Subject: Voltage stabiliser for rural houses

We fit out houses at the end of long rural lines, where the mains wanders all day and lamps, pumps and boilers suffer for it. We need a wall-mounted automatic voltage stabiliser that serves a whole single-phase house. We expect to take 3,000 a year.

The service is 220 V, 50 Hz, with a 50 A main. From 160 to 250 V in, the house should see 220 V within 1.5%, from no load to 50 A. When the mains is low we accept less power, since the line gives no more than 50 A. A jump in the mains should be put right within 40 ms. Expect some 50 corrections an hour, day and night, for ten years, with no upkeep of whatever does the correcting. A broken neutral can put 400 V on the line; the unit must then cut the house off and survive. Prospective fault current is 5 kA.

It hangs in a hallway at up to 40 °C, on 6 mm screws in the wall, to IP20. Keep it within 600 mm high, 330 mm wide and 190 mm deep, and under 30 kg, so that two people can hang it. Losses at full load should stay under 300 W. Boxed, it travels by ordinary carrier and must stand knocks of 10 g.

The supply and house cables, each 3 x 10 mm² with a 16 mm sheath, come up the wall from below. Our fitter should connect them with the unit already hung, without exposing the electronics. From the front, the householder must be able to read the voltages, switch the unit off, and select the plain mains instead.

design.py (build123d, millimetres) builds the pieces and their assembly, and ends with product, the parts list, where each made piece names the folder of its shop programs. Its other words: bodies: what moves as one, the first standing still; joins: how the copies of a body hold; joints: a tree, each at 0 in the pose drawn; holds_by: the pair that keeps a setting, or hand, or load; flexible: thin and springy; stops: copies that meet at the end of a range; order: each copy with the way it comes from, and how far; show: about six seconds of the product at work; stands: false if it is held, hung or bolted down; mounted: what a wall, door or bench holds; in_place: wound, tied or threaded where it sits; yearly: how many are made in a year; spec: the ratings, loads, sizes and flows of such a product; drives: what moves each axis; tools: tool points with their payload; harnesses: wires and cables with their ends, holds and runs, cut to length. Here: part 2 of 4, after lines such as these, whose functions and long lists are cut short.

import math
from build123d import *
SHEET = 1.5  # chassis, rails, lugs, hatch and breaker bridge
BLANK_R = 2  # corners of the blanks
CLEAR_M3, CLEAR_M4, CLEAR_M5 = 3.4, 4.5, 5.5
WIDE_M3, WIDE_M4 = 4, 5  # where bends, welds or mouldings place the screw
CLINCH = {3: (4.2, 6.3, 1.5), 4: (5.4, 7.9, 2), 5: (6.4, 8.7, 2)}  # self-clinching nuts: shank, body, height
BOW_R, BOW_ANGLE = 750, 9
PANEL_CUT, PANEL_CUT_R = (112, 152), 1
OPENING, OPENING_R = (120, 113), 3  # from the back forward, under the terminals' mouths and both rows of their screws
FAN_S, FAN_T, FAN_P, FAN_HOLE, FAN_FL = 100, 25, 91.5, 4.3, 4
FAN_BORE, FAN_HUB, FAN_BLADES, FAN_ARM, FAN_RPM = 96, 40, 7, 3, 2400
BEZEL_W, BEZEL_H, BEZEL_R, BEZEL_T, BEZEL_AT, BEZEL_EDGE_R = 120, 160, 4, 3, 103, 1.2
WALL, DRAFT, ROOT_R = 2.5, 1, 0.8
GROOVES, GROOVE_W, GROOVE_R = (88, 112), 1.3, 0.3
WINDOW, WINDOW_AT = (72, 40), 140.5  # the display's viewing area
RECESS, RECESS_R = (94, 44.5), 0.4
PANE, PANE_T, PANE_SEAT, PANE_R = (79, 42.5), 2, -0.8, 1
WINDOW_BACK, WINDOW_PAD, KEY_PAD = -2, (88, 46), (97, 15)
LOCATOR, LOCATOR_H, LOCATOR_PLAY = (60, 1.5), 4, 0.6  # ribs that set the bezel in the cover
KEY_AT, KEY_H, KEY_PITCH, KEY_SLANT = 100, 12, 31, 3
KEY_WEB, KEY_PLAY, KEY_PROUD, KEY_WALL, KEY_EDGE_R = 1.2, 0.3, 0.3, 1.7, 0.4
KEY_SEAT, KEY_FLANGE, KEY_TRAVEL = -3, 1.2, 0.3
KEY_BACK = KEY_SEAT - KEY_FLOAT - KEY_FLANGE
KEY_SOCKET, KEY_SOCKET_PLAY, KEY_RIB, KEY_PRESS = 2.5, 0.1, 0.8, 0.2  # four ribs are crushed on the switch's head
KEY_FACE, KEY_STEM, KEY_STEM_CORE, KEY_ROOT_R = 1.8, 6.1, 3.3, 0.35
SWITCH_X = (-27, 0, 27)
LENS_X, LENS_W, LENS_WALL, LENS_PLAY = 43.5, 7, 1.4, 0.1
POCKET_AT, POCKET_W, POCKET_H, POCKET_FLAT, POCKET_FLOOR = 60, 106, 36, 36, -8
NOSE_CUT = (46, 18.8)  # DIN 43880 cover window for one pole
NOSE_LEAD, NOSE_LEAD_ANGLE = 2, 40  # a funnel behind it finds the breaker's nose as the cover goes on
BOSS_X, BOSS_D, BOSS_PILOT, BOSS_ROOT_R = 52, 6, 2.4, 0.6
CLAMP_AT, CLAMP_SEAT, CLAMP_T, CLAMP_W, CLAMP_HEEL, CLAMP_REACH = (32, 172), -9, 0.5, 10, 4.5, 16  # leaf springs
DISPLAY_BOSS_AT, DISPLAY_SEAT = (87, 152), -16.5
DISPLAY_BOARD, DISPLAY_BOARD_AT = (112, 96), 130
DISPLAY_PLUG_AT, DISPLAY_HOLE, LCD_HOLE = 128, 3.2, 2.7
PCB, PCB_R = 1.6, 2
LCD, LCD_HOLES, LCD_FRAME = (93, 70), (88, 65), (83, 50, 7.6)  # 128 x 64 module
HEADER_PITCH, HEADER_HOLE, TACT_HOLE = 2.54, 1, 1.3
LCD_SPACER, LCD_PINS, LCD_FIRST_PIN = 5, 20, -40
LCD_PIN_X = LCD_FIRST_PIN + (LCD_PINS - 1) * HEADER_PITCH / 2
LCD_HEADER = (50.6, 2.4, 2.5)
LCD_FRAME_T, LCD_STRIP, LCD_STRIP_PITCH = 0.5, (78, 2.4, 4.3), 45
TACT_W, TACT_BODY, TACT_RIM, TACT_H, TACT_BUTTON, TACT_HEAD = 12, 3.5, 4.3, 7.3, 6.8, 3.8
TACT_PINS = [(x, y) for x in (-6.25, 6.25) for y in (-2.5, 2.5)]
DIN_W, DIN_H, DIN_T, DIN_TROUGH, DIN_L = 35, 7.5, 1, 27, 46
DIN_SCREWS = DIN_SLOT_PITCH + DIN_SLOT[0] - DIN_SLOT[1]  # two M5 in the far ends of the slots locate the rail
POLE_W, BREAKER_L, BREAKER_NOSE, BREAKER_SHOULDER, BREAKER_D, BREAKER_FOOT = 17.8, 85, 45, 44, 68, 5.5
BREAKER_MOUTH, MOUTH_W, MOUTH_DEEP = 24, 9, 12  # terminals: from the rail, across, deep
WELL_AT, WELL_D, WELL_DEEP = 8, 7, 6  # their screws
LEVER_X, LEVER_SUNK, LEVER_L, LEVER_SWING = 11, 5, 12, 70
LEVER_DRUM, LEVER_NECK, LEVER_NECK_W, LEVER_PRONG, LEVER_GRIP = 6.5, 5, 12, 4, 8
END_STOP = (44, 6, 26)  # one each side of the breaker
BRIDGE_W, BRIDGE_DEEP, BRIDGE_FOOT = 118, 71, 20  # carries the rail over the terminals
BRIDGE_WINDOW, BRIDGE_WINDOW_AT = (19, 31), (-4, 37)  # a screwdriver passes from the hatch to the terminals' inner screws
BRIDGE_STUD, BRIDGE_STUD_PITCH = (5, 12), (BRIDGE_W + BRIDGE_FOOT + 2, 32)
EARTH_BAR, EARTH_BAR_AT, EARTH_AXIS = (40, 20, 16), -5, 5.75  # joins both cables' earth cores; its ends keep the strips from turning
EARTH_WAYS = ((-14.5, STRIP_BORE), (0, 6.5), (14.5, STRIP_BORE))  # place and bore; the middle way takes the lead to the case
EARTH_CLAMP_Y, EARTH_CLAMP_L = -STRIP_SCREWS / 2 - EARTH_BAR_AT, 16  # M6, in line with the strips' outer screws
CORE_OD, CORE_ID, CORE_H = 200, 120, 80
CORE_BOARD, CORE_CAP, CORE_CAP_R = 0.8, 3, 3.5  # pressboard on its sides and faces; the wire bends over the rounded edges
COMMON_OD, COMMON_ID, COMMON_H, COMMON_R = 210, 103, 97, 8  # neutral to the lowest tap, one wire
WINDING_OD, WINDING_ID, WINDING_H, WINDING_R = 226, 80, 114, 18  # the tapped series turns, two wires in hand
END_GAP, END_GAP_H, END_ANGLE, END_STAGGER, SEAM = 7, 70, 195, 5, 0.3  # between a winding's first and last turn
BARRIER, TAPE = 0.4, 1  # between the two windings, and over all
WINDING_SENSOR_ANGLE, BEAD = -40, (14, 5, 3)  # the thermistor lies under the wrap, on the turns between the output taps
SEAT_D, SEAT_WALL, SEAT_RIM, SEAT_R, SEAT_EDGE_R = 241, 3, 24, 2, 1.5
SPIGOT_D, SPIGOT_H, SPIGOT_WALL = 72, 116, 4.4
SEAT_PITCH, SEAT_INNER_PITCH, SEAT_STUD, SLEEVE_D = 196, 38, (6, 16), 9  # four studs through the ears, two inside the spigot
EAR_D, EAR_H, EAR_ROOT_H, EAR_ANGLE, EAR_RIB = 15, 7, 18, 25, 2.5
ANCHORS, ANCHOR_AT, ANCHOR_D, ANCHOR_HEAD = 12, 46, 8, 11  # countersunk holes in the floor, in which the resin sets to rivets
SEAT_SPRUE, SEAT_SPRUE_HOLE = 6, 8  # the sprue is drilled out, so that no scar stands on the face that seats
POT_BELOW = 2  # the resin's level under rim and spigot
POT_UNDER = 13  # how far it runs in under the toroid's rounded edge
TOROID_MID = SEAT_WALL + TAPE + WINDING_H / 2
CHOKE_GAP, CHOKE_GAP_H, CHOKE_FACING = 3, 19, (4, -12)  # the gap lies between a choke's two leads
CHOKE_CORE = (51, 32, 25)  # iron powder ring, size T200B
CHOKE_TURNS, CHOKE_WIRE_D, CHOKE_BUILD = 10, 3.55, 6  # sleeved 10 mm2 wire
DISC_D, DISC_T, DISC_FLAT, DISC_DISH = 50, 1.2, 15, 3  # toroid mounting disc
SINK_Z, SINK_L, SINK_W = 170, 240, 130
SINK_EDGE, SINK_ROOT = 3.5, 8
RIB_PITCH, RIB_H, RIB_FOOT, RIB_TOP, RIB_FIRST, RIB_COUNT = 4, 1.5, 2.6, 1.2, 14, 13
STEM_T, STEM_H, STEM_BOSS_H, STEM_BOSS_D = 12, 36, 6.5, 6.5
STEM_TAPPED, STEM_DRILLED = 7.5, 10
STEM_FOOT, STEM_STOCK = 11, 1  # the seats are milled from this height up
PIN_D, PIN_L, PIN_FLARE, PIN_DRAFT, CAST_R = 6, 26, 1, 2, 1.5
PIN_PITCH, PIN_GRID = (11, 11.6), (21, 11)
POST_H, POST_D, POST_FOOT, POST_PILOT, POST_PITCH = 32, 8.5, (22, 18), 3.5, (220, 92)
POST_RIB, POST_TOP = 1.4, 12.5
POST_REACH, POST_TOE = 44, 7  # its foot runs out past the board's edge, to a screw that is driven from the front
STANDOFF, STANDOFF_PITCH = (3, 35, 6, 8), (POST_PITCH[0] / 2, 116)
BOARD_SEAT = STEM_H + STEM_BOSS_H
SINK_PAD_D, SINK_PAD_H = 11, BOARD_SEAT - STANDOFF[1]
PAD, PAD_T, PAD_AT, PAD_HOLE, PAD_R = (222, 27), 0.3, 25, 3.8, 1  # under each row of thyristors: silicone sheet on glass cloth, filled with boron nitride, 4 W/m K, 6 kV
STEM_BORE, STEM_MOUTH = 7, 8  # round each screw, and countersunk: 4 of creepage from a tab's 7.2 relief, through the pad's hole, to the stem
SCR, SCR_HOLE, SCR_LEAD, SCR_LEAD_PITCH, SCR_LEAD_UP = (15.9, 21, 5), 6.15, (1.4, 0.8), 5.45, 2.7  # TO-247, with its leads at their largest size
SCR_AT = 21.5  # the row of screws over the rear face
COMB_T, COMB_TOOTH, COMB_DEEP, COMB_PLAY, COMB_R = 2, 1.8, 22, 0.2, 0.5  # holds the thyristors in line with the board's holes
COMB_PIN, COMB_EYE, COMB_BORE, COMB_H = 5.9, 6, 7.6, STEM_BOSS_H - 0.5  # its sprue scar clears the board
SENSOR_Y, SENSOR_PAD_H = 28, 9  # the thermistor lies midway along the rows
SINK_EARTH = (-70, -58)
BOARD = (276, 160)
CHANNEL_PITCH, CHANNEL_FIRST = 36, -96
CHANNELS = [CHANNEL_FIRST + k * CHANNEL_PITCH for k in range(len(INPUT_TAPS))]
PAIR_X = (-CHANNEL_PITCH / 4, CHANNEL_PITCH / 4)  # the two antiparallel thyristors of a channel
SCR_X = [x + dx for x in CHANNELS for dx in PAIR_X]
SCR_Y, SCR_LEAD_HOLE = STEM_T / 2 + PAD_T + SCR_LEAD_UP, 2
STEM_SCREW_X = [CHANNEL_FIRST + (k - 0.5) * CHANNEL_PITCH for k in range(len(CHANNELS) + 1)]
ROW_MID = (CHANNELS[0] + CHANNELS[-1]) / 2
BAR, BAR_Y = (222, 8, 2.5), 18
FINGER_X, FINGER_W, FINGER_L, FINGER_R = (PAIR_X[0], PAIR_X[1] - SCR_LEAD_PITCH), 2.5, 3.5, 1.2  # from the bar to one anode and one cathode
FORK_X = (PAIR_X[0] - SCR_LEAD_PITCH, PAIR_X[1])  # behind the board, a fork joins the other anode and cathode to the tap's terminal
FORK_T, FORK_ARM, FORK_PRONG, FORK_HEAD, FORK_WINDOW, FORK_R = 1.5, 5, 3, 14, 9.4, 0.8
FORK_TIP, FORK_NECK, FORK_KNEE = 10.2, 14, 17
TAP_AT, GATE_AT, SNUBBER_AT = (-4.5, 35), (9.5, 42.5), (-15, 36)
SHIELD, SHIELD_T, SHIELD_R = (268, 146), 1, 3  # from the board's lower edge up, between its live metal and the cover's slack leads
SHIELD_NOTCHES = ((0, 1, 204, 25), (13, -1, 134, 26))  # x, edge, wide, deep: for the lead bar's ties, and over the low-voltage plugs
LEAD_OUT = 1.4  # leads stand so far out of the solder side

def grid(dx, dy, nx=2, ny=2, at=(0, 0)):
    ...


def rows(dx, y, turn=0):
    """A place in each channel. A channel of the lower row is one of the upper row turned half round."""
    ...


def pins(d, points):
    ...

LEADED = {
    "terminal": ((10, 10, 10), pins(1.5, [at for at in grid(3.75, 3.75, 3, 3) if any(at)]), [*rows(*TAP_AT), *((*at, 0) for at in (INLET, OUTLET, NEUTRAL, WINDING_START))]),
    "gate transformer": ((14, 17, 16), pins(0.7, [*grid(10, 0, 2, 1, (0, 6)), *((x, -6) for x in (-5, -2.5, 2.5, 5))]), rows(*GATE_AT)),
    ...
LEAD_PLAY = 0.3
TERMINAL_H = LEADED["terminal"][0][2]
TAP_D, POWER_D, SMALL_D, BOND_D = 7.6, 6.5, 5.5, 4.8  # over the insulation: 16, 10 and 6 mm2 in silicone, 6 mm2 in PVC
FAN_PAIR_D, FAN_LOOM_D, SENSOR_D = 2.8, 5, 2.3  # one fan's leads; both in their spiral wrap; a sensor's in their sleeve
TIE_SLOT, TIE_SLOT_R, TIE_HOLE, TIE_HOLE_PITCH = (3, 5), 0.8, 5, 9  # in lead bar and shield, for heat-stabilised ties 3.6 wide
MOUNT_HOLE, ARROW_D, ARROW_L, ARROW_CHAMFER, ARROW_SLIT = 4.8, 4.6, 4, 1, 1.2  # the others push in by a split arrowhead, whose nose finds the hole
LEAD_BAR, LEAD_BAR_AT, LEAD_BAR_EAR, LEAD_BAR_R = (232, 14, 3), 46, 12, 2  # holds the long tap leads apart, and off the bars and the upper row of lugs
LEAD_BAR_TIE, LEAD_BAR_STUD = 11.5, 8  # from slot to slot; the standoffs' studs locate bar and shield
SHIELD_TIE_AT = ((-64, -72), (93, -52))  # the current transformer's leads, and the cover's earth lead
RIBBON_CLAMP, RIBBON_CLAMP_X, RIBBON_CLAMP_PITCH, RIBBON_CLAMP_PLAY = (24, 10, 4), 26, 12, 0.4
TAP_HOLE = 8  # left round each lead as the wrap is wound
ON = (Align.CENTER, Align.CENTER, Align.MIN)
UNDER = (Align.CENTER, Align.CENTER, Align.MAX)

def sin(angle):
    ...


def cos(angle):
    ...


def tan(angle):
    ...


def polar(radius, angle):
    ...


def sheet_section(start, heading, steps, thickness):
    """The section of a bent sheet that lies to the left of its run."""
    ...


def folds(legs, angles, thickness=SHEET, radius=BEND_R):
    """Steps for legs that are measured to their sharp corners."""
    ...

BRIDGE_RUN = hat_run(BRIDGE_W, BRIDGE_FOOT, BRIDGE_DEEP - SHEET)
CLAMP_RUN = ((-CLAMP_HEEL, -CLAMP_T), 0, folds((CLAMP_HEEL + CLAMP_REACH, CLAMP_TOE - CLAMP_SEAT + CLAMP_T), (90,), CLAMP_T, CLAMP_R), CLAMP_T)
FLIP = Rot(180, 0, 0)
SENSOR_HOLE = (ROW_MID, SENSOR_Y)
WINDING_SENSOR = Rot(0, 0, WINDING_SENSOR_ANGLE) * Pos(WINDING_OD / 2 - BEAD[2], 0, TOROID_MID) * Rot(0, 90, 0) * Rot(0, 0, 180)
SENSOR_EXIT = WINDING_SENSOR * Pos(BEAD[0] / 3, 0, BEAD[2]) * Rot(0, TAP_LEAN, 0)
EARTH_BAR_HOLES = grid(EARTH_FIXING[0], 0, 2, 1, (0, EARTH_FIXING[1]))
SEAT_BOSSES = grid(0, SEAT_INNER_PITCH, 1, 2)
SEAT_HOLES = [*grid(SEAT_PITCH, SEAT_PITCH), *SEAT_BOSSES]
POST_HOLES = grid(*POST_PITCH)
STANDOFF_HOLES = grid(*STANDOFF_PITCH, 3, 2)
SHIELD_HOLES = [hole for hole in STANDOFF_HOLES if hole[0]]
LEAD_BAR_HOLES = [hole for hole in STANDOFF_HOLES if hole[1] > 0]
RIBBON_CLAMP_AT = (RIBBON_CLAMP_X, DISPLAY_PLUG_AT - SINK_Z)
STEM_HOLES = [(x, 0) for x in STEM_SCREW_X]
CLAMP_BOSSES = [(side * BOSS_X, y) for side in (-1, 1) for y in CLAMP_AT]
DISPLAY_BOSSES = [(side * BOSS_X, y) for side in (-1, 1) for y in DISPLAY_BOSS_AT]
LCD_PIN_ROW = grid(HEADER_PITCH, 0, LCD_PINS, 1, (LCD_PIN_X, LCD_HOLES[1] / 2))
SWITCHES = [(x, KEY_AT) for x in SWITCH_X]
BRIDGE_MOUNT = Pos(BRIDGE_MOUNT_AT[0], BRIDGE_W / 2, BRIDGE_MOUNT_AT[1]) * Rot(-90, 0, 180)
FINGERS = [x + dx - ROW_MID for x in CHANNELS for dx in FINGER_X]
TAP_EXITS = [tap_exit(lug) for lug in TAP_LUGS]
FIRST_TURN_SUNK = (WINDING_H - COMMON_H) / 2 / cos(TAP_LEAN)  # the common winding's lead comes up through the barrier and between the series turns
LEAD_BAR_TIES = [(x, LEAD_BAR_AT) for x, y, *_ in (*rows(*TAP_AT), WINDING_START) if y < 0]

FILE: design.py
def make_earth_bar():
    with BuildPart() as bar:
        Box(*EARTH_BAR, align=ON)
        for x, bore in EARTH_WAYS:
            with Locations((x, EARTH_CLAMP_Y, EARTH_AXIS)):
                Cylinder(bore / 2, 2 * EARTH_BAR[1], rotation=(90, 0, 0), mode=Mode.SUBTRACT)
                Cylinder(6 / 2, EARTH_BAR[2], align=ON, mode=Mode.SUBTRACT)  # M6
        with Locations(*EARTH_BAR_HOLES):
            Hole(CLEAR_M4 / 2)
    return bar.part


def make_breaker_bridge():
    with BuildPart() as bridge:
        with BuildSketch(Plane.YZ):
            add(sheet_section(*BRIDGE_RUN))
        extrude(amount=DIN_L / 2, both=True)
        corners = bridge.edges().filter_by(Axis.Z).group_by(Axis.Y)
        fillet(corners[0] + corners[-1], BLANK_R)
        for points, d in ((grid(*BRIDGE_STUD_PITCH[::-1]), CLEAR_M5), (grid(DIN_SCREWS, 0, 2, 1), CLINCH[5][0])):
            with Locations(*points):
                Hole(d / 2)
        with BuildSketch():
            with Locations(*grid(0, 2 * BRIDGE_WINDOW_AT[1], 1, 2, (BRIDGE_WINDOW_AT[0], 0))):
                RectangleRounded(*BRIDGE_WINDOW, OPENING_R)
        extrude(amount=BRIDGE_DEEP, mode=Mode.SUBTRACT)
        with Locations(BRIDGE_MOUNT):
            Cylinder(MOUNT_HOLE / 2, 4 * SHEET, mode=Mode.SUBTRACT)
    return bridge.part


# Front panel
def bow(proud):
    """All that lies behind a face so far in front of the cover's."""
    with BuildPart() as behind:
        with BuildSketch(Plane.XZ):
            with BuildLine():
                arc = CenterArc((0, -BOW_R), BOW_R + proud, 90 - BOW_ANGLE, 2 * BOW_ANGLE)
                Polyline(arc @ 1, ((arc @ 1).X, -40), ((arc @ 0).X, -40), arc @ 0)
            make_face()
        extrude(amount=2 * BEZEL_H, both=True)
    return behind.part


def key_outline(field, inset=0):
    """The opening of the middle key, the right key or the right lens, about the middle of the row."""
    high, gap = KEY_H / 2 - inset, (KEY_WEB / 2 + inset) * math.hypot(1, 2 * KEY_SLANT / KEY_H)
    lean = KEY_SLANT * high / (KEY_H / 2)
    (x0, lean0), (x1, lean1) = {
        "middle": ((gap - KEY_PITCH / 2, lean), (KEY_PITCH / 2 - gap, lean)),
        "side": ((KEY_PITCH / 2 + gap, lean), (LENS_X - LENS_W / 2 - KEY_WEB - inset, 0)),
        "lens": ((LENS_X - LENS_W / 2 + inset, 0), (LENS_X + LENS_W / 2 - inset, 0)),
    }[field]
    return Face(Wire.make_polygon([(x0 + lean0, -high), (x1 + lean1, -high), (x1 - lean1, high), (x0 - lean0, high)]))


def scoop(grow):
    """The breaker's pocket, or with a wall added its outside."""
    floor, run = POCKET_FLOOR - grow, (POCKET_W - POCKET_FLAT) / 2
    rise = BEZEL_T - (POCKET_W / 2) ** 2 / (2 * BOW_R) - POCKET_FLOOR
    radius = (run ** 2 + rise ** 2) / (2 * rise) + grow
    with BuildPart() as pocket:
        with BuildSketch(Plane.XZ.offset(-POCKET_AT)):
            with Locations((0, floor + radius)):
                SlotCenterToCenter(POCKET_FLAT, 2 * radius)
        extrude(amount=POCKET_H, both=True)
        with BuildSketch(Plane.XY.offset(BEZEL_T + 1)):
            with Locations((0, POCKET_AT)):
                Rectangle(PANEL_CUT[0] - 1, POCKET_H + 2 * grow)
        extrude(amount=floor - BEZEL_T - 2, taper=2 * DRAFT, mode=Mode.INTERSECT)
        walls = pocket.faces().sort_by(Axis.Y)
        fillet([edge for wall in (walls[0], walls[-1]) for edge in wall.edges().sort_by(Axis.Z)[:3]], ROOT_R + grow / 2)
    return pocket.part


def make_bezel():
    bow_axis = Axis((0, 0, -BOW_R), (0, 1, 0))
    locator_y = (PANEL_CUT[1] - LOCATOR[1]) / 2 - LOCATOR_PLAY
    pads = [(WINDOW_BACK, WINDOW_AT, WINDOW_PAD), (KEY_SEAT, KEY_AT, KEY_PAD), *((-LOCATOR_H, BEZEL_AT + side * locator_y, LOCATOR) for side in (-1, 1))]
    with BuildPart() as bezel:
        with BuildSketch(Plane((0, BEZEL_AT, -BEZEL_T))):
            RectangleRounded(BEZEL_W, BEZEL_H, BEZEL_R)
        extrude(amount=3 * BEZEL_T, taper=DRAFT / 2)
        add(bow(0), mode=Mode.SUBTRACT)
        add(scoop(BEZEL_T))
        fillet(bezel.edges(Select.NEW).filter_by_position(Axis.Z, -BEZEL_T, 1), ROOT_R)
        for z, y, size in pads:
            with BuildSketch(Plane((0, y, z))):
                RectangleRounded(*size, BOSS_ROOT_R)
            extrude(amount=BEZEL_T - z, taper=-DRAFT)
            fillet(bezel.edges(Select.NEW), BOSS_ROOT_R)
        for z, bosses in ((CLAMP_SEAT, CLAMP_BOSSES), (DISPLAY_SEAT, DISPLAY_BOSSES)):
            with BuildPart(mode=Mode.PRIVATE) as pilot:
                Cone(BOSS_PILOT / 2, BOSS_PILOT / 2 + z * tan(DRAFT / 2), -z - 1, align=ON)
                fillet(pilot.edges().sort_by(Axis.Z)[-1], BOSS_ROOT_R)
            with Locations(*[(x, y, z) for x, y in bosses]):
                Cone(BOSS_D / 2, BOSS_D / 2 - z * tan(DRAFT), -z, align=ON)
                fillet(bezel.edges(Select.NEW), BOSS_ROOT_R)
                add(pilot.part, mode=Mode.SUBTRACT)
        add(bow(BEZEL_T), mode=Mode.INTERSECT)
        fillet(bezel.faces().sort_by(SortBy.AREA)[-1].outer_wire().edges(), BEZEL_EDGE_R)
        with BuildSketch(Plane(bow_axis.position, bow_axis.direction, (cos(BOW_ANGLE), 0, sin(BOW_ANGLE)))) as vees:  # a groove each side of the key row
            with Locations(*[(y, BOW_R + BEZEL_T) for y in GROOVES]):
                RegularPolygon(GROOVE_W / 2, 4)
            fillet(vees.vertices(), GROOVE_R)
        revolve(axis=bow_axis, revolution_arc=2 * BOW_ANGLE, mode=Mode.SUBTRACT)
        add(scoop(0), mode=Mode.SUBTRACT)
        for z, size in ((PANE_SEAT + PANE_T, RECESS), (PANE_SEAT, [side + 2 * RECESS_R for side in PANE])):
            with BuildPart(mode=Mode.SUBTRACT) as recess:
                with BuildSketch(Plane((0, WINDOW_AT, z))):
                    RectangleRounded(*size, PANE_R)
                extrude(amount=2 * WALL, taper=-3 * DRAFT)
                fillet(recess.edges().group_by(Axis.Z)[0], RECESS_R)
        for z, y, size in ((POCKET_FLOOR - BEZEL_T + NOSE_LEAD, POCKET_AT, NOSE_CUT), (WINDOW_BACK, WINDOW_AT, WINDOW)):
            with BuildSketch(Plane((0, y, z))):
                RectangleRounded(*size, BOSS_ROOT_R)
            extrude(amount=2 * WALL, taper=-3 * DRAFT, mode=Mode.SUBTRACT)
        with BuildSketch(Plane((0, POCKET_AT, POCKET_FLOOR - BEZEL_T + NOSE_LEAD))):
            RectangleRounded(*NOSE_CUT, BOSS_ROOT_R)
        extrude(amount=NOSE_LEAD, dir=(0, 0, -1), taper=-NOSE_LEAD_ANGLE, mode=Mode.SUBTRACT)
        with BuildSketch(Plane((0, KEY_AT, KEY_SEAT))) as row:
            add(key_outline("middle"))
            with PolarLocations(0, 2):
                add([key_outline("side"), key_outline("lens")])
            fillet(row.vertices(), KEY_EDGE_R)
        extrude(amount=BEZEL_T + 1 - KEY_SEAT, taper=DRAFT, mode=Mode.SUBTRACT)
        with BuildPart(mode=Mode.SUBTRACT):  # the webs between the keys lie below the face
            with BuildSketch(Plane((0, KEY_AT, KEY_SEAT))):
                Rectangle(2 * LENS_X, KEY_H)
            extrude(amount=BEZEL_T + 1 - KEY_SEAT, taper=DRAFT)
            add(bow(BEZEL_T / 2), mode=Mode.SUBTRACT)
    return bezel.part

def key(field, x):
    """A hollow cap with a flange above and below, and a socket for the switch's square head."""
    head = DISPLAY_SEAT + TACT_H
    mouth, back = head - KEY_SOCKET, KEY_BACK
    with BuildPart() as rib:
        Cylinder(KEY_RIB / 2, KEY_SOCKET, align=ON)
        chamfer(rib.edges().sort_by(Axis.Z)[0], 0.3)
    with BuildPart() as cap:
        with BuildSketch(Plane.XY.offset(KEY_SEAT)):
            add(key_outline(field, KEY_PLAY))
        extrude(amount=BEZEL_T + 1 - KEY_SEAT, taper=DRAFT)
        add(bow(BEZEL_T + KEY_PROUD), mode=Mode.INTERSECT)
        fillet(cap.edges().filter_by_position(Axis.Z, KEY_SEAT + 1, 2 * BEZEL_T), KEY_EDGE_R)
        extrude(cap.faces().sort_by(Axis.Z)[0], KEY_SEAT - back)
        with Locations((x, 0, back)):
            Box(TACT_W, KEY_H + 2 * KEY_FLANGE, KEY_FLANGE, align=ON)
        with BuildSketch(Plane((x, 0, back))) as stem:
            RectangleRounded(KEY_STEM, KEY_STEM, 1)
        extrude(amount=back - mouth, dir=(0, 0, -1), taper=DRAFT / 2)
        with BuildPart(mode=Mode.SUBTRACT) as hollow:
            with BuildSketch(Plane.XY.offset(back)):
                add(key_outline(field, KEY_PLAY + KEY_WALL))
            extrude(amount=BEZEL_T - back, taper=DRAFT)
            extrude(stem.sketch, BEZEL_T - back, taper=-DRAFT / 2, mode=Mode.SUBTRACT)
            with BuildSketch(Plane((x, 0, head))):
                Rectangle(KEY_STEM_CORE, KEY_STEM_CORE)
            extrude(amount=BEZEL_T - head, taper=DRAFT / 2)
            add(bow(BEZEL_T + KEY_PROUD - KEY_FACE), mode=Mode.INTERSECT)
            fillet(hollow.edges().filter_by_position(Axis.Z, back + 0.1, BEZEL_T), KEY_ROOT_R)
        with Locations((x, 0, mouth)):
            Box(TACT_HEAD + KEY_SOCKET_PLAY, TACT_HEAD + KEY_SOCKET_PLAY, KEY_SOCKET, align=ON, mode=Mode.SUBTRACT)
            with PolarLocations((TACT_HEAD - KEY_PRESS + KEY_RIB) / 2, 4):
                add(rib.part)
    return cap.part


def make_middle_key():
    return key("middle", SWITCH_X[1])


def make_side_key():
    return key("side", SWITCH_X[2])


def make_lamp_lens():
    with BuildPart() as lens:
        with BuildSketch(Plane.XY.offset(KEY_SEAT)) as outline:
            add(key_outline("lens", LENS_PLAY))
            fillet(outline.vertices(), KEY_EDGE_R)
        extrude(amount=BEZEL_T + 1 - KEY_SEAT, taper=DRAFT)
        add(bow(BEZEL_T), mode=Mode.INTERSECT)
        with Locations((LENS_X, 0, KEY_SEAT)):
            Box(LENS_W, KEY_H + 2 * KEY_FLANGE, KEY_FLANGE, align=UNDER)
        with BuildPart(mode=Mode.SUBTRACT) as hollow:
            with BuildSketch(Plane.XY.offset(KEY_SEAT - KEY_FLANGE)):
                add(key_outline("lens", LENS_WALL))
            extrude(amount=KEY_FLANGE - KEY_SEAT + 0.4, taper=DRAFT)
            fillet(hollow.edges().filter_by_position(Axis.Z, KEY_SEAT, BEZEL_T), KEY_ROOT_R)
    return lens.part


def make_window_pane():
    with BuildPart() as pane:
        with BuildSketch():
            RectangleRounded(*PANE, PANE_R)
        extrude(amount=PANE_T)
    return pane.part


def make_bezel_clamp():
    with BuildPart() as clamp:
        with BuildSketch(Plane.XZ):
            add(sheet_section(*CLAMP_RUN))
        extrude(amount=CLAMP_W / 2, both=True)
        Hole(CLEAR_M3 / 2)
    return clamp.part


def make_display_board():
    holes = [
        ([(0, 0)], DISPLAY_BOSSES, DISPLAY_HOLE),
        ([(0, WINDOW_AT)], grid(*LCD_HOLES), LCD_HOLE),
        ([(0, WINDOW_AT)], LCD_PIN_ROW, HEADER_HOLE),
        ([(0, DISPLAY_PLUG_AT)], [(y, x) for x, y, _ in LEADED["ribbon plug"][1]], HEADER_HOLE),  # upright, so that the ribbon's loop stands on its edge
        (SWITCHES, TACT_PINS, TACT_HOLE),
    ]
    with BuildPart() as board:
        with BuildSketch():
            with Locations((0, DISPLAY_BOARD_AT)):
                RectangleRounded(*DISPLAY_BOARD, PCB_R)
            for places, points, d in holes:
                with Locations(*places), Locations(*points):
                    Circle(d / 2, mode=Mode.SUBTRACT)
        extrude(amount=PCB)
    return board.part


# Autotransformer and chokes
def ring_section(outer, inner, high, radius=0, grow=0, at=0):
    with BuildSketch() as section:
        with Locations(((outer + inner) / 4, at)):
            Rectangle((outer - inner) / 2 + 2 * grow, high + 2 * grow)
        if radius + grow:
            fillet(section.vertices(), radius + grow)
    return section.sketch


def core_section():
    return ring_section(CORE_OD, CORE_ID, CORE_H, at=TOROID_MID)


def insulation_section():
    return ring_section(CORE_OD + 2 * CORE_BOARD, CORE_ID - 2 * CORE_BOARD, CORE_H + 2 * CORE_CAP, CORE_CAP_R, at=TOROID_MID)


def common_section(grow=0):
    return ring_section(COMMON_OD, COMMON_ID, COMMON_H, COMMON_R, grow, TOROID_MID)


def winding_section(grow=0):
    return ring_section(WINDING_OD, WINDING_ID, WINDING_H, WINDING_R, grow, TOROID_MID)


def ring(section, *hollows):
    with BuildPart() as body:
        with BuildSketch(Plane.XZ):
            add(section)
            for hollow in hollows:
                add(hollow, mode=Mode.SUBTRACT)
        revolve(axis=Axis.Z)
    return body.part


def make_core():
    return ring(core_section())


def layer(section, under, middle, high, gap, angle=END_ANGLE):
    """A layer round a ring, open where its ends meet on the outside."""
    inside = under.bounding_box().center().X
    with BuildPart() as body:
        add(ring(section, under))
        with PolarLocations(inside, 1, angle), Locations((0, 0, middle)):
            Box(inside, gap, high, align=(Align.MIN, Align.CENTER, Align.CENTER), mode=Mode.SUBTRACT)
    return body.part


def make_core_insulation():
    return layer(insulation_section(), core_section(), TOROID_MID, END_GAP_H, SEAM, END_ANGLE + END_STAGGER)  # its seam lies where no turn does


def make_common_winding():
    return layer(common_section(), insulation_section(), TOROID_MID, END_GAP_H, END_GAP, END_ANGLE + END_STAGGER)


def make_winding_barrier():
    with BuildPart() as barrier:
        add(layer(common_section(BARRIER), common_section(), TOROID_MID, END_GAP_H, SEAM))  # its seam lies where no series turn does
        with Locations(TAP_EXITS[-1]):
            Cylinder(TAP_HOLE / 2, 2 * (FIRST_TURN_SUNK + TAP_D), mode=Mode.SUBTRACT)
    return barrier.part


def make_series_winding():
    with BuildPart() as winding:
        add(layer(winding_section(), common_section(BARRIER), TOROID_MID, END_GAP_H, END_GAP))
        with Locations(WINDING_SENSOR):  # the thermistor lies between two turns
            Box(*BEAD, align=ON, mode=Mode.SUBTRACT)
        with Locations(TAP_EXITS[-1]):
            Cylinder(TAP_HOLE / 2, 2 * (FIRST_TURN_SUNK + TAP_D), mode=Mode.SUBTRACT)
    return winding.part


def make_outer_wrap():
    with BuildPart() as wrap:
        add(ring(winding_section(TAPE), winding_section()))
        with Locations(*TAP_EXITS):
            Cylinder(TAP_HOLE / 2, 2 * TAP_D, mode=Mode.SUBTRACT)
        with Locations(SENSOR_EXIT):
            Cylinder(SENSOR_D / 2 + 0.4, 8 * TAPE, mode=Mode.SUBTRACT)
    return wrap.part


def seat_section():
    """A dish with a tube that stands in the toroid's eye."""
    with BuildSketch() as section:
        Rectangle(SEAT_D / 2 - SEAT_WALL / 2, SEAT_WALL, align=Align.MIN)
        for d, wall, high, outer_draft in ((SEAT_D, SEAT_WALL, SEAT_RIM, DRAFT), (SPIGOT_D, SPIGOT_WALL, SPIGOT_H, DRAFT / 2)):
            with Locations((d / 2, 0)):
                Trapezoid(wall, high, 90 - DRAFT, 90 - outer_draft, align=(Align.MAX, Align.MIN))
        fillet(section.vertices().group_by(Axis.Y)[1].sort_by(Axis.X)[1:], SEAT_WALL / 2)
    return section.sketch


def seat_moulding():
    stud = Vector(SEAT_PITCH / math.sqrt(2), 0)
    with BuildSketch() as outline:
        with BuildLine():
            tip = CenterArc(stud, EAR_D / 2, EAR_ANGLE - 90, 180 - 2 * EAR_ANGLE)
            Polyline(tip @ 1, tip @ 1 - polar(4 * EAR_D, -EAR_ANGLE), tip @ 0 - polar(4 * EAR_D, EAR_ANGLE), tip @ 0)
        make_face()
    with BuildPart() as ear:
        extrude(outline.sketch, EAR_ROOT_H, taper=DRAFT)
        with BuildPart(mode=Mode.SUBTRACT) as pocket:  # leaves a rib along each edge
            with BuildSketch(Plane.XY.offset(SEAT_WALL)) as floor:
                offset(outline.sketch, -EAR_RIB)
                with Locations(stud):
                    Circle(EAR_D / 2, mode=Mode.SUBTRACT)
                fillet(floor.vertices(), 1.2 * SEAT_R)
            extrude(amount=EAR_ROOT_H - SEAT_WALL, taper=-DRAFT)
            fillet(pocket.edges().group_by(Axis.Z)[0], SEAT_R)
        with BuildSketch(Plane.XZ) as ramp:  # the ribs rise from the boss to the rim
            Polygon((SEAT_D / 2 - SEAT_WALL, EAR_ROOT_H), (stud.X - EAR_D / 2, EAR_H), (SEAT_D, EAR_H), (SEAT_D, EAR_ROOT_H), align=None)
            fillet(ramp.vertices().sort_by(Axis.X)[1], 2 * SEAT_R)
        extrude(amount=4 * EAR_D, both=True, mode=Mode.SUBTRACT)
        Cylinder((SEAT_D - SEAT_WALL) / 2, 3 * EAR_ROOT_H, mode=Mode.SUBTRACT)
    with BuildPart() as seat:
        add(ring(seat_section()))
        with PolarLocations(0, 4, 45):
            add(ear.part)
        fillet([edge for edge in seat.edges(Select.NEW) if edge.center().Z > 1], ROOT_R)
        fillet(seat.faces().sort_by(Axis.Z)[0].outer_wire().edges(), SEAT_EDGE_R)
        with Locations(*SEAT_BOSSES):
            Cone(EAR_D / 2, EAR_D / 2 - EAR_H * tan(DRAFT), EAR_H, align=ON)
        fillet(seat.edges(Select.NEW), ROOT_R)
        with Locations(*SEAT_HOLES):
            Hole(SLEEVE_D / 2)
        with PolarLocations(ANCHOR_AT, ANCHORS):
            Cone(ANCHOR_HEAD / 2, ANCHOR_D / 2, SEAT_WALL, align=ON, mode=Mode.SUBTRACT)
    return seat.part


def make_transformer_seat():
    with BuildPart() as seat:
        add(seat_moulding())
        Hole(SEAT_SPRUE_HOLE / 2)
    return seat.part


def potting(inner, outer, level):
    """Resin between the seat and the wrap, poured with the seat lying flat."""
    with BuildSketch() as room:
        with Locations((inner, SEAT_WALL)):
            Rectangle(outer - inner, level - SEAT_WALL, align=Align.MIN)
        add(seat_section(), mode=Mode.SUBTRACT)
        add(winding_section(TAPE), mode=Mode.SUBTRACT)
    return ring(room.faces().sort_by(SortBy.AREA)[-1])


def make_eye_potting():
    """It spreads over both rounded edges of the eye and is riveted through the seat's floor, so the toroid is held by form."""
    with BuildPart() as resin:
        add(potting(SPIGOT_D / 2 - 2, WINDING_ID / 2 + POT_UNDER, SPIGOT_H - POT_BELOW))
        with PolarLocations(ANCHOR_AT, ANCHORS):
            Cone(ANCHOR_HEAD / 2, ANCHOR_D / 2, SEAT_WALL, align=ON)
    return resin.part


def make_rim_potting():
    return potting(WINDING_OD / 2 - POT_UNDER, SEAT_D / 2 - 2, SEAT_RIM - POT_BELOW)


def make_choke_core():
    return ring(ring_section(*CHOKE_CORE, 2))


def make_choke_winding():
    return layer(ring_section(*CHOKE_CORE, 2, CHOKE_BUILD), ring_section(*CHOKE_CORE, 2), 0, CHOKE_GAP_H, CHOKE_GAP, -90)


def make_choke_disc():
    with BuildPart() as disc:
        with BuildSketch(Plane.XZ):
            legs = (DISC_FLAT / 2, DISC_DISH / sin(45), (DISC_D - DISC_FLAT) / 2 - DISC_DISH)
            add(sheet_section((0, 0), 0, folds(legs, (45, -45), DISC_T, DISC_T), DISC_T))
        revolve(axis=Axis.Z)
        Hole(CLEAR_M5 / 2)
    return disc.part


# Switch module
def sink_face(y):
    """The plate thickens from its edge to the stem."""
    return SINK_ROOT + (SINK_EDGE - SINK_ROOT) * (y - STEM_T / 2) / ((SINK_W - STEM_T) / 2)


def sink_casting():
    ribs, top = [RIB_FIRST + k * RIB_PITCH for k in range(RIB_COUNT)], STEM_T / 2 + STEM_STOCK
    half = [(top, STEM_H), (top + (STEM_H - SINK_ROOT) * tan(2 * DRAFT), SINK_ROOT)]
    rib = ((-RIB_FOOT / 2, 0), (-RIB_TOP / 2, RIB_H), (RIB_TOP / 2, RIB_H), (RIB_FOOT / 2, 0))
    half += [(y + dy, sink_face(y + dy) + up) for y in ribs for dy, up in rib]
    half += [(SINK_W / 2 - SINK_EDGE * tan(3 * DRAFT), SINK_EDGE), (SINK_W / 2, 0)]
    clearings = [*((at, (POST_FOOT[0] + PIN_D) / 2 - 1) for at in POST_HOLES), *((at, PIN_D) for at in (*STANDOFF_HOLES, SENSOR_HOLE)), (SINK_EARTH, PIN_D + 2)]
    field = [at for at in grid(*PIN_PITCH, *PIN_GRID) if all(math.dist(at, hole) > room for hole, room in clearings)]
    with BuildPart() as pin:
        with BuildSketch(Plane.XZ):
            root, tip = PIN_D / 2 + PIN_FLARE, PIN_D / 2 - (PIN_L - PIN_FLARE) * tan(PIN_DRAFT)
            Polygon((0, -PIN_L), (tip, -PIN_L), (PIN_D / 2, -PIN_FLARE), (root, 0), (0, 0), align=None)
        revolve(axis=Axis.Z)
    with BuildPart() as casting:
        with BuildSketch(Plane.YZ) as section:
            Polygon(*half[::-1], *[(-y, z) for y, z in half], align=None)
            fillet(section.vertices().sort_by_distance((0, SINK_ROOT))[:2], CAST_R)
        extrude(amount=SINK_L / 2, both=True)
        with BuildSketch(Plane.XZ):  # draft on both ends
            Trapezoid(SINK_L, BOARD_SEAT, 90 - 2 * DRAFT, align=(Align.CENTER, Align.MIN))
        extrude(amount=SINK_W, both=True, mode=Mode.INTERSECT)
        apart = (STANDOFF_PITCH[1] - POST_PITCH[1]) / 2
        with BuildSketch():  # pads for the board's standoffs; the corner ones seat the posts' screws too
            with GridLocations(STANDOFF_PITCH[0], POST_PITCH[1] + apart, 3, 2):
                SlotCenterToCenter(apart, SINK_PAD_D, rotation=90)
        extrude(amount=SINK_PAD_H, taper=PIN_DRAFT)
        for points, z, d, high in (([SENSOR_HOLE], 0, SINK_PAD_D, SENSOR_PAD_H), ([SINK_EARTH], 0, SINK_PAD_D, SINK_PAD_H),
                                   (STEM_HOLES, STEM_H, STEM_BOSS_D, STEM_BOSS_H), ([(ROW_MID, 0)], STEM_H, COMB_EYE + 2 * STEM_STOCK, STEM_BOSS_H)):
            with Locations(*[(x, y, z) for x, y in points]):
                Cone(d / 2 + high * tan(PIN_DRAFT), d / 2, high, align=ON)
        fillet(casting.edges(Select.LAST).filter_by(GeomType.CIRCLE).sort_by_distance((ROW_MID, 0, STEM_H))[0], CAST_R)
        with Locations(*field):
            add(pin.part)
    return casting.part


def make_heat_sink():
    with BuildPart() as sink:
        add(sink_casting())
        with BuildSketch(Plane.XY.offset(STEM_FOOT)):  # seats of the thyristors
            Rectangle(SINK_L, 2 * STEM_T)
            Rectangle(SINK_L, STEM_T, mode=Mode.SUBTRACT)
        extrude(amount=STEM_H, mode=Mode.SUBTRACT)
        with BuildSketch(Plane((ROW_MID, 0, STEM_H))):  # the middle boss is milled round, and locates the comb
            Circle(STEM_T)
            Circle(COMB_PIN / 2, mode=Mode.SUBTRACT)
        extrude(amount=STEM_BOSS_H, mode=Mode.SUBTRACT)
        with Locations(*POST_HOLES):
            Hole(CLEAR_M4 / 2)
        with Locations(SINK_EARTH):
            Hole(5 / 2)  # M5
        with Locations(*STANDOFF_HOLES, SENSOR_HOLE):
            Hole(3 / 2)  # M3
        with Locations(*[(x, y, BOARD_SEAT) for x, y in STEM_HOLES]):
            Hole(3 / 2, STEM_TAPPED)  # M3
            Hole(2.5 / 2, STEM_DRILLED)
        with Locations(*[Location((x, side * STEM_T / 2, SCR_AT), (-side * 90, 0, 0)) for x in SCR_X for side in (-1, 1)]):
            CounterSinkHole(STEM_BORE / 2, STEM_MOUTH / 2, STEM_T, 90)
    return sink.part


def post_section(grow, reach, gusset=0):
    """A tube with crossed ribs, of which one runs out along the foot."""
    with BuildSketch() as section:
        Circle(POST_D / 2 + grow)
        with Locations((gusset / 2, 0)):
            SlotOverall(reach[0] + gusset, POST_RIB + 2 * grow)
        SlotOverall(reach[1], POST_RIB + 2 * grow, rotation=90)
        fillet(section.vertices().sort_by_distance((0, 0))[:8], ROOT_R)
    return section.sketch


def make_sink_post():
    with BuildPart() as pilot:
        Cone(POST_PILOT / 2 + 0.1, POST_PILOT / 2 - 0.05, (POST_H - WALL) / 2, align=ON)
        fillet(pilot.edges().sort_by(Axis.Z)[-1], ROOT_R)
    with BuildPart() as post:
        with BuildSketch():
            with Locations((-POST_FOOT[0] / 2, 0)):
                RectangleRounded(POST_FOOT[0] / 2 + POST_REACH + POST_TOE, POST_FOOT[1], 2, align=(Align.MIN, Align.CENTER))
        extrude(amount=WALL, taper=DRAFT)
        ribs = [size - 3 for size in POST_FOOT]
        foot = post_section(POST_H * tan(DRAFT), ribs, POST_REACH - POST_TOE / 2 - ribs[0] / 2)
        loft([foot, Pos(0, 0, POST_H) * post_section(0, (POST_TOP, POST_TOP))], ruled=True)
        fillet(post.faces().filter_by(Plane.XY).sort_by(Axis.Z)[1].inner_wires()[0].edges(), BOSS_ROOT_R)
        with Locations(Location(), Pos(0, 0, POST_H) * FLIP):  # cored from both ends; the upper hole takes the sink's screw
            add(pilot.part, mode=Mode.SUBTRACT)
        with Locations((POST_REACH, 0)):
            Hole(WIDE_M4 / 2)
    return post.part


def make_thermal_pad():
    with BuildPart() as pad:
        with BuildSketch():
            with Locations((0, SCR_AT - PAD_AT)):
                RectangleRounded(*PAD, PAD_R)
        extrude(amount=PAD_T)
        with Locations(*[(x - ROW_MID, 0) for x in SCR_X]):
            Hole(PAD_HOLE / 2)
    return pad.part


def make_thyristor_comb():
    """It rides on the stem under the board, with a tooth on both sides of every thyristor. z points to the sink."""
    bosses = [(x - ROW_MID, 0) for x in STEM_SCREW_X]
    wide, straddle = STEM_T - 2 * COMB_PLAY, STEM_T + 2 * (PAD_T + COMB_PLAY)
    with BuildPart() as saddle:
        with BuildSketch():
            RectangleRounded(COMB_TOOTH, straddle + 2 * SCR[2], COMB_R)
        extrude(amount=COMB_DEEP, taper=DRAFT / 2)
        with BuildSketch(Plane.YZ) as gap:  # over the stem and both pads
            with Locations((0, STEM_H + COMB_H - PAD_AT - PAD[1] / 2 - 2 * COMB_R)):
                Trapezoid(straddle + 2 * COMB_DEEP * tan(DRAFT / 2), COMB_DEEP, 90 + DRAFT / 2, align=(Align.CENTER, Align.MIN))
            fillet(gap.vertices().group_by(Axis.Y)[0], COMB_R)
        extrude(amount=COMB_TOOTH, both=True, mode=Mode.SUBTRACT)
    with BuildPart() as comb:
        with BuildSketch():
            Rectangle(len(CHANNELS) * CHANNEL_PITCH, COMB_BORE)
        extrude(amount=COMB_T, taper=DRAFT)
        with Locations(*bosses):
            Cone(wide / 2, wide / 2 - COMB_H * tan(DRAFT / 2), COMB_H, align=ON)
        with GridLocations(CHANNEL_PITCH / 2, 0, len(SCR_X) + 1, 1):
            add(saddle.part)
        for x, y in bosses:
            with Locations((x, y)):
                Hole((COMB_BORE if x else COMB_EYE) / 2)
    return comb.part


def make_tap_fork():
    with BuildPart() as fork:
        with BuildSketch() as blank:
            with Locations(TAP_AT):
                Rectangle(FORK_HEAD, FORK_HEAD)
            for pin in FORK_X:
                arm = [(pin, FORK_TIP, FORK_PRONG), (pin, FORK_NECK, FORK_PRONG), (pin, FORK_KNEE, FORK_ARM), (*TAP_AT, FORK_WINDOW)]
                Polygon(*[(x + side * wide / 2, y) for side in (1, -1) for x, y, wide in arm[::side]], align=None)
            fillet(blank.vertices(), FORK_R)
            with Locations(TAP_AT):  # the terminal's pins stand in this window
                RectangleRounded(FORK_WINDOW, FORK_WINDOW, FORK_R, mode=Mode.SUBTRACT)
        extrude(amount=FORK_T)
    return fork.part


def make_bus_bar():
    with BuildPart() as bar:
        with BuildSketch() as comb:
            RectangleRounded(*BAR[:2], BLANK_R)
            with Locations(*[(x, -BAR[1] / 2) for x in FINGERS]):
                RectangleRounded(FINGER_W, 2 * FINGER_L, FINGER_R)
            fillet(comb.vertices().filter_by_position(Axis.Y, -BAR[1] / 2 - 0.1, -BAR[1] / 2 + 0.1).sort_by(Axis.X)[1:-1], FINGER_R)
        extrude(amount=BAR[2])
    return bar.part


def make_main_board():
    thyristors = (pins(SCR_LEAD_HOLE - LEAD_PLAY, grid(SCR_LEAD_PITCH, 0, 3, 1)), [place for x in PAIR_X for place in rows(x, SCR_Y)])
    with BuildPart() as board:
        with BuildSketch():
            RectangleRounded(*BOARD, PCB_R)
            with Locations(*STEM_HOLES, *STANDOFF_HOLES):
                Circle(CLEAR_M3 / 2, mode=Mode.SUBTRACT)
            for *_, leads, places in (*LEADED.values(), thyristors):
                for d in {lead[2] for lead in leads}:
                    with Locations(*[Location((x, y), turn) for x, y, turn in places]), Locations(*[lead[:2] for lead in leads if lead[2] == d]):
                        Circle((d + LEAD_PLAY) / 2, mode=Mode.SUBTRACT)
        extrude(amount=PCB)
    return board.part


def make_board_shield():
    middle = (SHIELD[1] - BOARD[1]) / 2
    with BuildPart() as shield:
        with BuildSketch() as blank:
            with Locations((0, middle)):
                Rectangle(*SHIELD)
            for x, edge, wide, deep in SHIELD_NOTCHES:
                with Locations((x, middle + edge * SHIELD[1] / 2)):
                    Rectangle(wide, 2 * deep, mode=Mode.SUBTRACT)
            fillet(blank.vertices(), SHIELD_R)
        extrude(amount=SHIELD_T)
        ties = [hole for at in SHIELD_TIE_AT for hole in grid(TIE_HOLE_PITCH, 0, 2, 1, at)]
        for points, d in ((SHIELD_HOLES, WIDE_M3), (ties, TIE_HOLE), (grid(0, RIBBON_CLAMP_PITCH, 1, 2, RIBBON_CLAMP_AT), MOUNT_HOLE)):
            with Locations(*points):
                Hole(d / 2)
    return shield.part


def make_lead_bar():
    long, wide, thick = LEAD_BAR
    with BuildPart() as bar:
        with BuildSketch() as blank:
            with Locations((0, LEAD_BAR_AT)):
                Rectangle(long, wide)
            with Locations(*LEAD_BAR_HOLES):
                Rectangle(LEAD_BAR_EAR, LEAD_BAR_EAR)
            fillet(blank.vertices(), LEAD_BAR_R)
            with Locations(*sorted({slot for at in LEAD_BAR_TIES for slot in grid(LEAD_BAR_TIE, 0, 2, 1, at)})):
                RectangleRounded(*TIE_SLOT, TIE_SLOT_R, mode=Mode.SUBTRACT)
        extrude(amount=thick)
        with Locations(*LEAD_BAR_HOLES):
            Hole(WIDE_M3 / 2)
    return bar.part


# Bought parts on the boards
def leaded(name, body):
    with BuildPart() as part:
        add(body)
        for x, y, d in LEADED[name][1]:
            with Locations((x, y, 1)):
                Cylinder(d / 2, 1 + PCB + LEAD_OUT, align=UNDER)
    return part.part


def make_thyristor():
    wide, long, thick = SCR
    with BuildPart() as thyristor:
        with Locations((0, SCR_HOLE - long / 2)):
            Box(wide, long, thick, align=ON)
        Hole(3.6 / 2)
        with BuildSketch(Plane.XZ.offset(long - SCR_HOLE)):
            with Locations(*grid(SCR_LEAD_PITCH, 0, 3, 1, (0, SCR_LEAD_UP))):
                Rectangle(*SCR_LEAD)
        extrude(amount=BOARD_SEAT + PCB + LEAD_OUT - SCR_AT - long + SCR_HOLE)
    return thyristor.part


def make_board_terminal():
    with BuildPart() as block:
        Box(*LEADED["terminal"][0], align=ON)
        with Locations((0, 0, TERMINAL_H)):
            Hole(5 / 2, 8)  # M5
    return leaded("terminal", block.part)


def small_transformer(name):
    wide, long, high = LEADED[name][0]
    with BuildPart() as body:
        Box(wide, long, 3, align=ON)
        with BuildSketch(Plane.YZ):  # ferrite frame
            with Locations((0, high / 2 + 1)):
                Rectangle(long, high - 2)
                Rectangle(long - 5, high - 6, mode=Mode.SUBTRACT)
        extrude(amount=wide / 6, both=True)
        with BuildSketch(Plane.XZ):  # coil
            with Locations((0, high / 2 - 1)):
                RectangleRounded(wide - 1, high - 6, 3)
        extrude(amount=long / 2 - 3, both=True)
    return leaded(name, body.part)


def make_gate_transformer():
    return small_transformer("gate transformer")


def make_supply_transformer():
    return small_transformer("supply transformer")


def boxed(name, radius):
    with BuildPart() as body:
        Box(*LEADED[name][0], align=ON)
        fillet(body.edges().filter_by_position(Axis.Z, 1, 100), radius)
    return leaded(name, body.part)


def make_snubber_capacitor():
    return boxed("snubber", 2)


def make_filter_capacitor():
    return boxed("filter capacitor", 3.5)


def make_relay():
    return boxed("relay", 0.8)


def make_neutral_relay():
    return boxed("neutral relay", 0.8)


def make_inrush_resistor():
    (long, d, high), leads, _ = LEADED["inrush resistor"]
    x, _, lead = leads[1]
    with BuildPart() as body:
        with BuildLine(Plane.XZ):
            FilletPolyline((-x, 1), (-x, high - d / 2), (x, high - d / 2), (x, 1), radius=2 * lead)
        with BuildSketch(Plane((-x, 0, 1))):
            Circle(lead / 2)
        sweep()
        with Locations((0, 0, high - d / 2)):
            Cylinder(d / 2, long, rotation=(0, 90, 0))
    return leaded("inrush resistor", body.part)


def canned(name):
    d, _, high = LEADED[name][0]
    with BuildPart() as can:
        Cylinder(d / 2, high, align=ON)
        fillet(can.edges().sort_by(Axis.Z)[-1], 0.8)
    return leaded(name, can.part)


def make_reservoir_capacitor():
    return canned("reservoir")


def make_smoothing_capacitor():
    return canned("smoothing")


def dipped_disc(name):
    d, thick, high = LEADED[name][0]
    with BuildPart() as disc:
        with Locations((0, 0, high - d / 2)):
            Cylinder(d / 2, thick, rotation=(90, 0, 0))
        fillet(disc.edges().filter_by(GeomType.CIRCLE), 1.5)
        Box(11.5, 2.5, 6, align=ON)
    return leaded(name, disc.part)


def make_varistor():
    return dipped_disc("varistor")


def make_safety_capacitor():
    return dipped_disc("safety capacitor")


def make_lcd_board():
    with BuildPart() as board:
        Box(*LCD, PCB, align=UNDER)
        with Locations(*grid(*LCD_HOLES)):
            Hole(3 / 2)
        with Locations(*LCD_PIN_ROW):
            Hole(1 / 2)
        with Locations(*[(x, y, -PCB) for x, y in grid(38, 0, 2, 1)]):
            Cone(6, 8, 2, align=UNDER)  # chips under epoxy
    return board.part

def make_lcd_frame():
    wide, high, deep = LCD_FRAME
    with BuildPart() as frame:
        Box(wide, high, deep, align=ON)
        Box(wide - 2 * LCD_FRAME_T, high - 2 * LCD_FRAME_T, deep - LCD_FRAME_T, align=ON, mode=Mode.SUBTRACT)
        Box(*WINDOW, deep, align=ON, mode=Mode.SUBTRACT)
    return frame.part


def make_lcd_screen():
    wide, high, deep = LCD_FRAME
    with BuildPart() as screen:
        with Locations((0, 0, LCD_STRIP[2])):
            Box(wide - 2 * LCD_FRAME_T, high - 2 * LCD_FRAME_T, deep - LCD_FRAME_T - LCD_STRIP[2], align=ON)
            Box(LCD_STRIP[0], LCD_STRIP_PITCH - LCD_STRIP[1], LCD_STRIP[2] - 0.5, align=UNDER)  # light guide
    return screen.part


def make_lcd_strip():
    """Conductive rubber between the glass and its board."""
    with BuildPart() as strip:
        Box(*LCD_STRIP, align=ON)
    return strip.part


def make_lcd_header():
    with BuildPart() as header:
        with Locations((LCD_PIN_X, LCD_HOLES[1] / 2)):
            Box(*LCD_HEADER, align=ON)
        with Locations(*[(x, y, LCD_SPACER / 2) for x, y in LCD_PIN_ROW]):
            Box(0.64, 0.64, LCD_SPACER + 2 * (PCB + LEAD_OUT))
    return header.part


def make_switch_body():
    with BuildPart() as body:
        Box(TACT_W, TACT_W, TACT_BODY, align=ON)
        with Locations((0, 0, TACT_BODY)):
            Hole(TACT_BUTTON / 2 + 0.1, 0.8 + KEY_TRAVEL)
        with Locations(*[(x, y, 1.3) for x, y in TACT_PINS]):
            Box(0.3, 1, 1.3 + PCB + LEAD_OUT, align=UNDER)
            Box(0.8, 1, 0.3, align=UNDER)
    return body.part


def make_switch_button():
    with BuildPart() as button:
        with Locations((0, 0, TACT_RIM)):
            Cylinder(TACT_BUTTON / 2, TACT_RIM - TACT_BODY + 0.8, align=UNDER)
            Box(TACT_HEAD, TACT_HEAD, TACT_H - TACT_RIM, align=ON)
    return button.part


# Bought units
def make_fan_frame():
    with BuildPart() as frame:
        with BuildSketch(Plane.XY, Plane.XY.offset(FAN_T - FAN_FL)):
            RectangleRounded(FAN_S, FAN_S, 3.5)
        extrude(amount=FAN_FL)
        Cylinder(FAN_S / 2 - 0.2, FAN_T, align=ON)
        Hole(FAN_BORE / 2)
        Cylinder(FAN_HUB / 2, FAN_ARM, align=ON)
        with PolarLocations((FAN_BORE + FAN_HUB) / 4, 4):
            Box((FAN_BORE - FAN_HUB) / 2 + 2, 4, FAN_ARM, align=ON)
        Cylinder(FAN_HUB / 2 - 5, FAN_T - 7, align=ON)  # stator round the bearing tube
        with Locations((0, 0, FAN_ARM)):
            Cylinder(3.1 / 2, FAN_T, align=ON, mode=Mode.SUBTRACT)
        with Locations(*grid(FAN_P, FAN_P)):
            Hole(FAN_HOLE / 2)
    return frame.part


def make_fan_rotor():
    low, high = FAN_ARM + 0.4, FAN_T - 0.5
    middle, tip = (low + high) / 2, FAN_BORE / 2 - 1.3
    with BuildPart() as blade:
        for r, lean in ((FAN_HUB / 2 - 4, 48), (tip + 2, 28)):
            half = 0.45 * (high - low) / sin(lean)
            with BuildSketch(Plane((r, 0, middle), (0, cos(lean), sin(lean)), (1, 0, 0))):
                with BuildLine():
                    ThreePointArc((-half, 0), (0, half * 0.14 + 1.2), (half, 0))
                    ThreePointArc((half, 0), (0, half * 0.14), (-half, 0))
                make_face()
        loft()
        with Locations((0, 0, middle)):
            Cylinder(tip, high - low, mode=Mode.INTERSECT)
    with BuildPart() as rotor:
        with Locations((0, 0, middle)):
            Cylinder(FAN_HUB / 2, high - low)
        fillet(rotor.edges().group_by(Axis.Z)[-1], 1.5)
        with PolarLocations(0, FAN_BLADES):
            add(blade.part)
        with Locations((0, 0, low)):
            Cylinder(FAN_HUB / 2 - 4.5, high - low - 3, align=ON, mode=Mode.SUBTRACT)  # inside the ring magnet
            Cylinder(3 / 2, high - low, align=ON)  # shaft
    return rotor.part


def din_recess():
    with BuildSketch() as recess:
        Rectangle(DIN_W - 3, BREAKER_FOOT, align=(Align.CENTER, Align.MAX))
        Rectangle(DIN_W + 0.2, DIN_T + 0.2, align=(Align.CENTER, Align.MAX))
    return recess.sketch


def make_breaker_case():
    """DIN foot: z = 0 lies on the rail's lips, and the rail runs along y."""
    lean = LEVER_SWING / 2
    with BuildPart() as case:
        with BuildSketch(Plane.XZ):
            with Locations((0, -BREAKER_FOOT)):
                Rectangle(BREAKER_L, BREAKER_SHOULDER + BREAKER_FOOT, align=(Align.CENTER, Align.MIN))
                Rectangle(BREAKER_NOSE, BREAKER_D + BREAKER_FOOT, align=(Align.CENTER, Align.MIN))
            add(din_recess(), mode=Mode.SUBTRACT)
        extrude(amount=POLE_W / 2, both=True)
        with Locations((-BREAKER_L / 2, 0, -BREAKER_FOOT)):
            Box(8, 10, 3, align=ON)  # tab of the sprung catch
        with Locations(*[(side * BREAKER_L / 2, 0, BREAKER_MOUTH) for side in (-1, 1)]):
            Box(2 * MOUTH_DEEP, MOUTH_W, MOUTH_W, mode=Mode.SUBTRACT)  # terminal mouths
        with Locations(*[(side * (BREAKER_L / 2 - WELL_AT), 0, BREAKER_SHOULDER - WELL_DEEP) for side in (-1, 1)]):
            Cylinder(WELL_D / 2, WELL_DEEP, align=ON, mode=Mode.SUBTRACT)
            add(make_pan_screw(3, 6))  # heads of the terminal screws
        with BuildSketch(Plane.XZ):  # the lever's slot: its ends are the stops
            with Locations((LEVER_X, BREAKER_D - LEVER_SUNK)):
                Circle(LEVER_DRUM + 0.1)
                apex = Vector(0, -LEVER_NECK / 2 / sin(lean))
                Polygon(apex, apex + polar(2 * LEVER_L, 90 - lean), apex + polar(2 * LEVER_L, 90 + lean), align=None)
        extrude(amount=LEVER_NECK_W / 2 + 0.15, both=True, mode=Mode.SUBTRACT)
        with Locations((LEVER_X, 0, BREAKER_D - LEVER_SUNK)):
            Cylinder(2.6 / 2, POLE_W - 2, rotation=(90, 0, 0), mode=Mode.SUBTRACT)
    return case.part


def make_breaker_lever():
    with BuildPart() as lever:
        with Locations((0, 0, LEVER_L)):
            Box(LEVER_GRIP, POLE_W - 0.8, LEVER_GRIP, rotation=(0, -LEVER_SWING / 2, 0))  # square to the face when on
        fillet(lever.edges().filter_by(Axis.Y), 1.2)
        with GridLocations(0, LEVER_NECK_W - LEVER_PRONG, 1, 2):
            Box(LEVER_NECK, LEVER_PRONG, LEVER_L, align=ON)
        Cylinder(LEVER_DRUM, LEVER_NECK_W, rotation=(90, 0, 0))
        Cylinder(2.5 / 2, POLE_W - 2.4, rotation=(90, 0, 0))
    return lever.part


def make_end_stop():
    long, wide, high = END_STOP
    with BuildPart() as stop:
        with BuildSketch(Plane.XZ):
            with Locations((0, -BREAKER_FOOT)):
                RectangleRounded(long, high + BREAKER_FOOT, 2, align=(Align.CENTER, Align.MIN))
            add(din_recess(), mode=Mode.SUBTRACT)
        extrude(amount=wide / 2, both=True)
    return stop.part
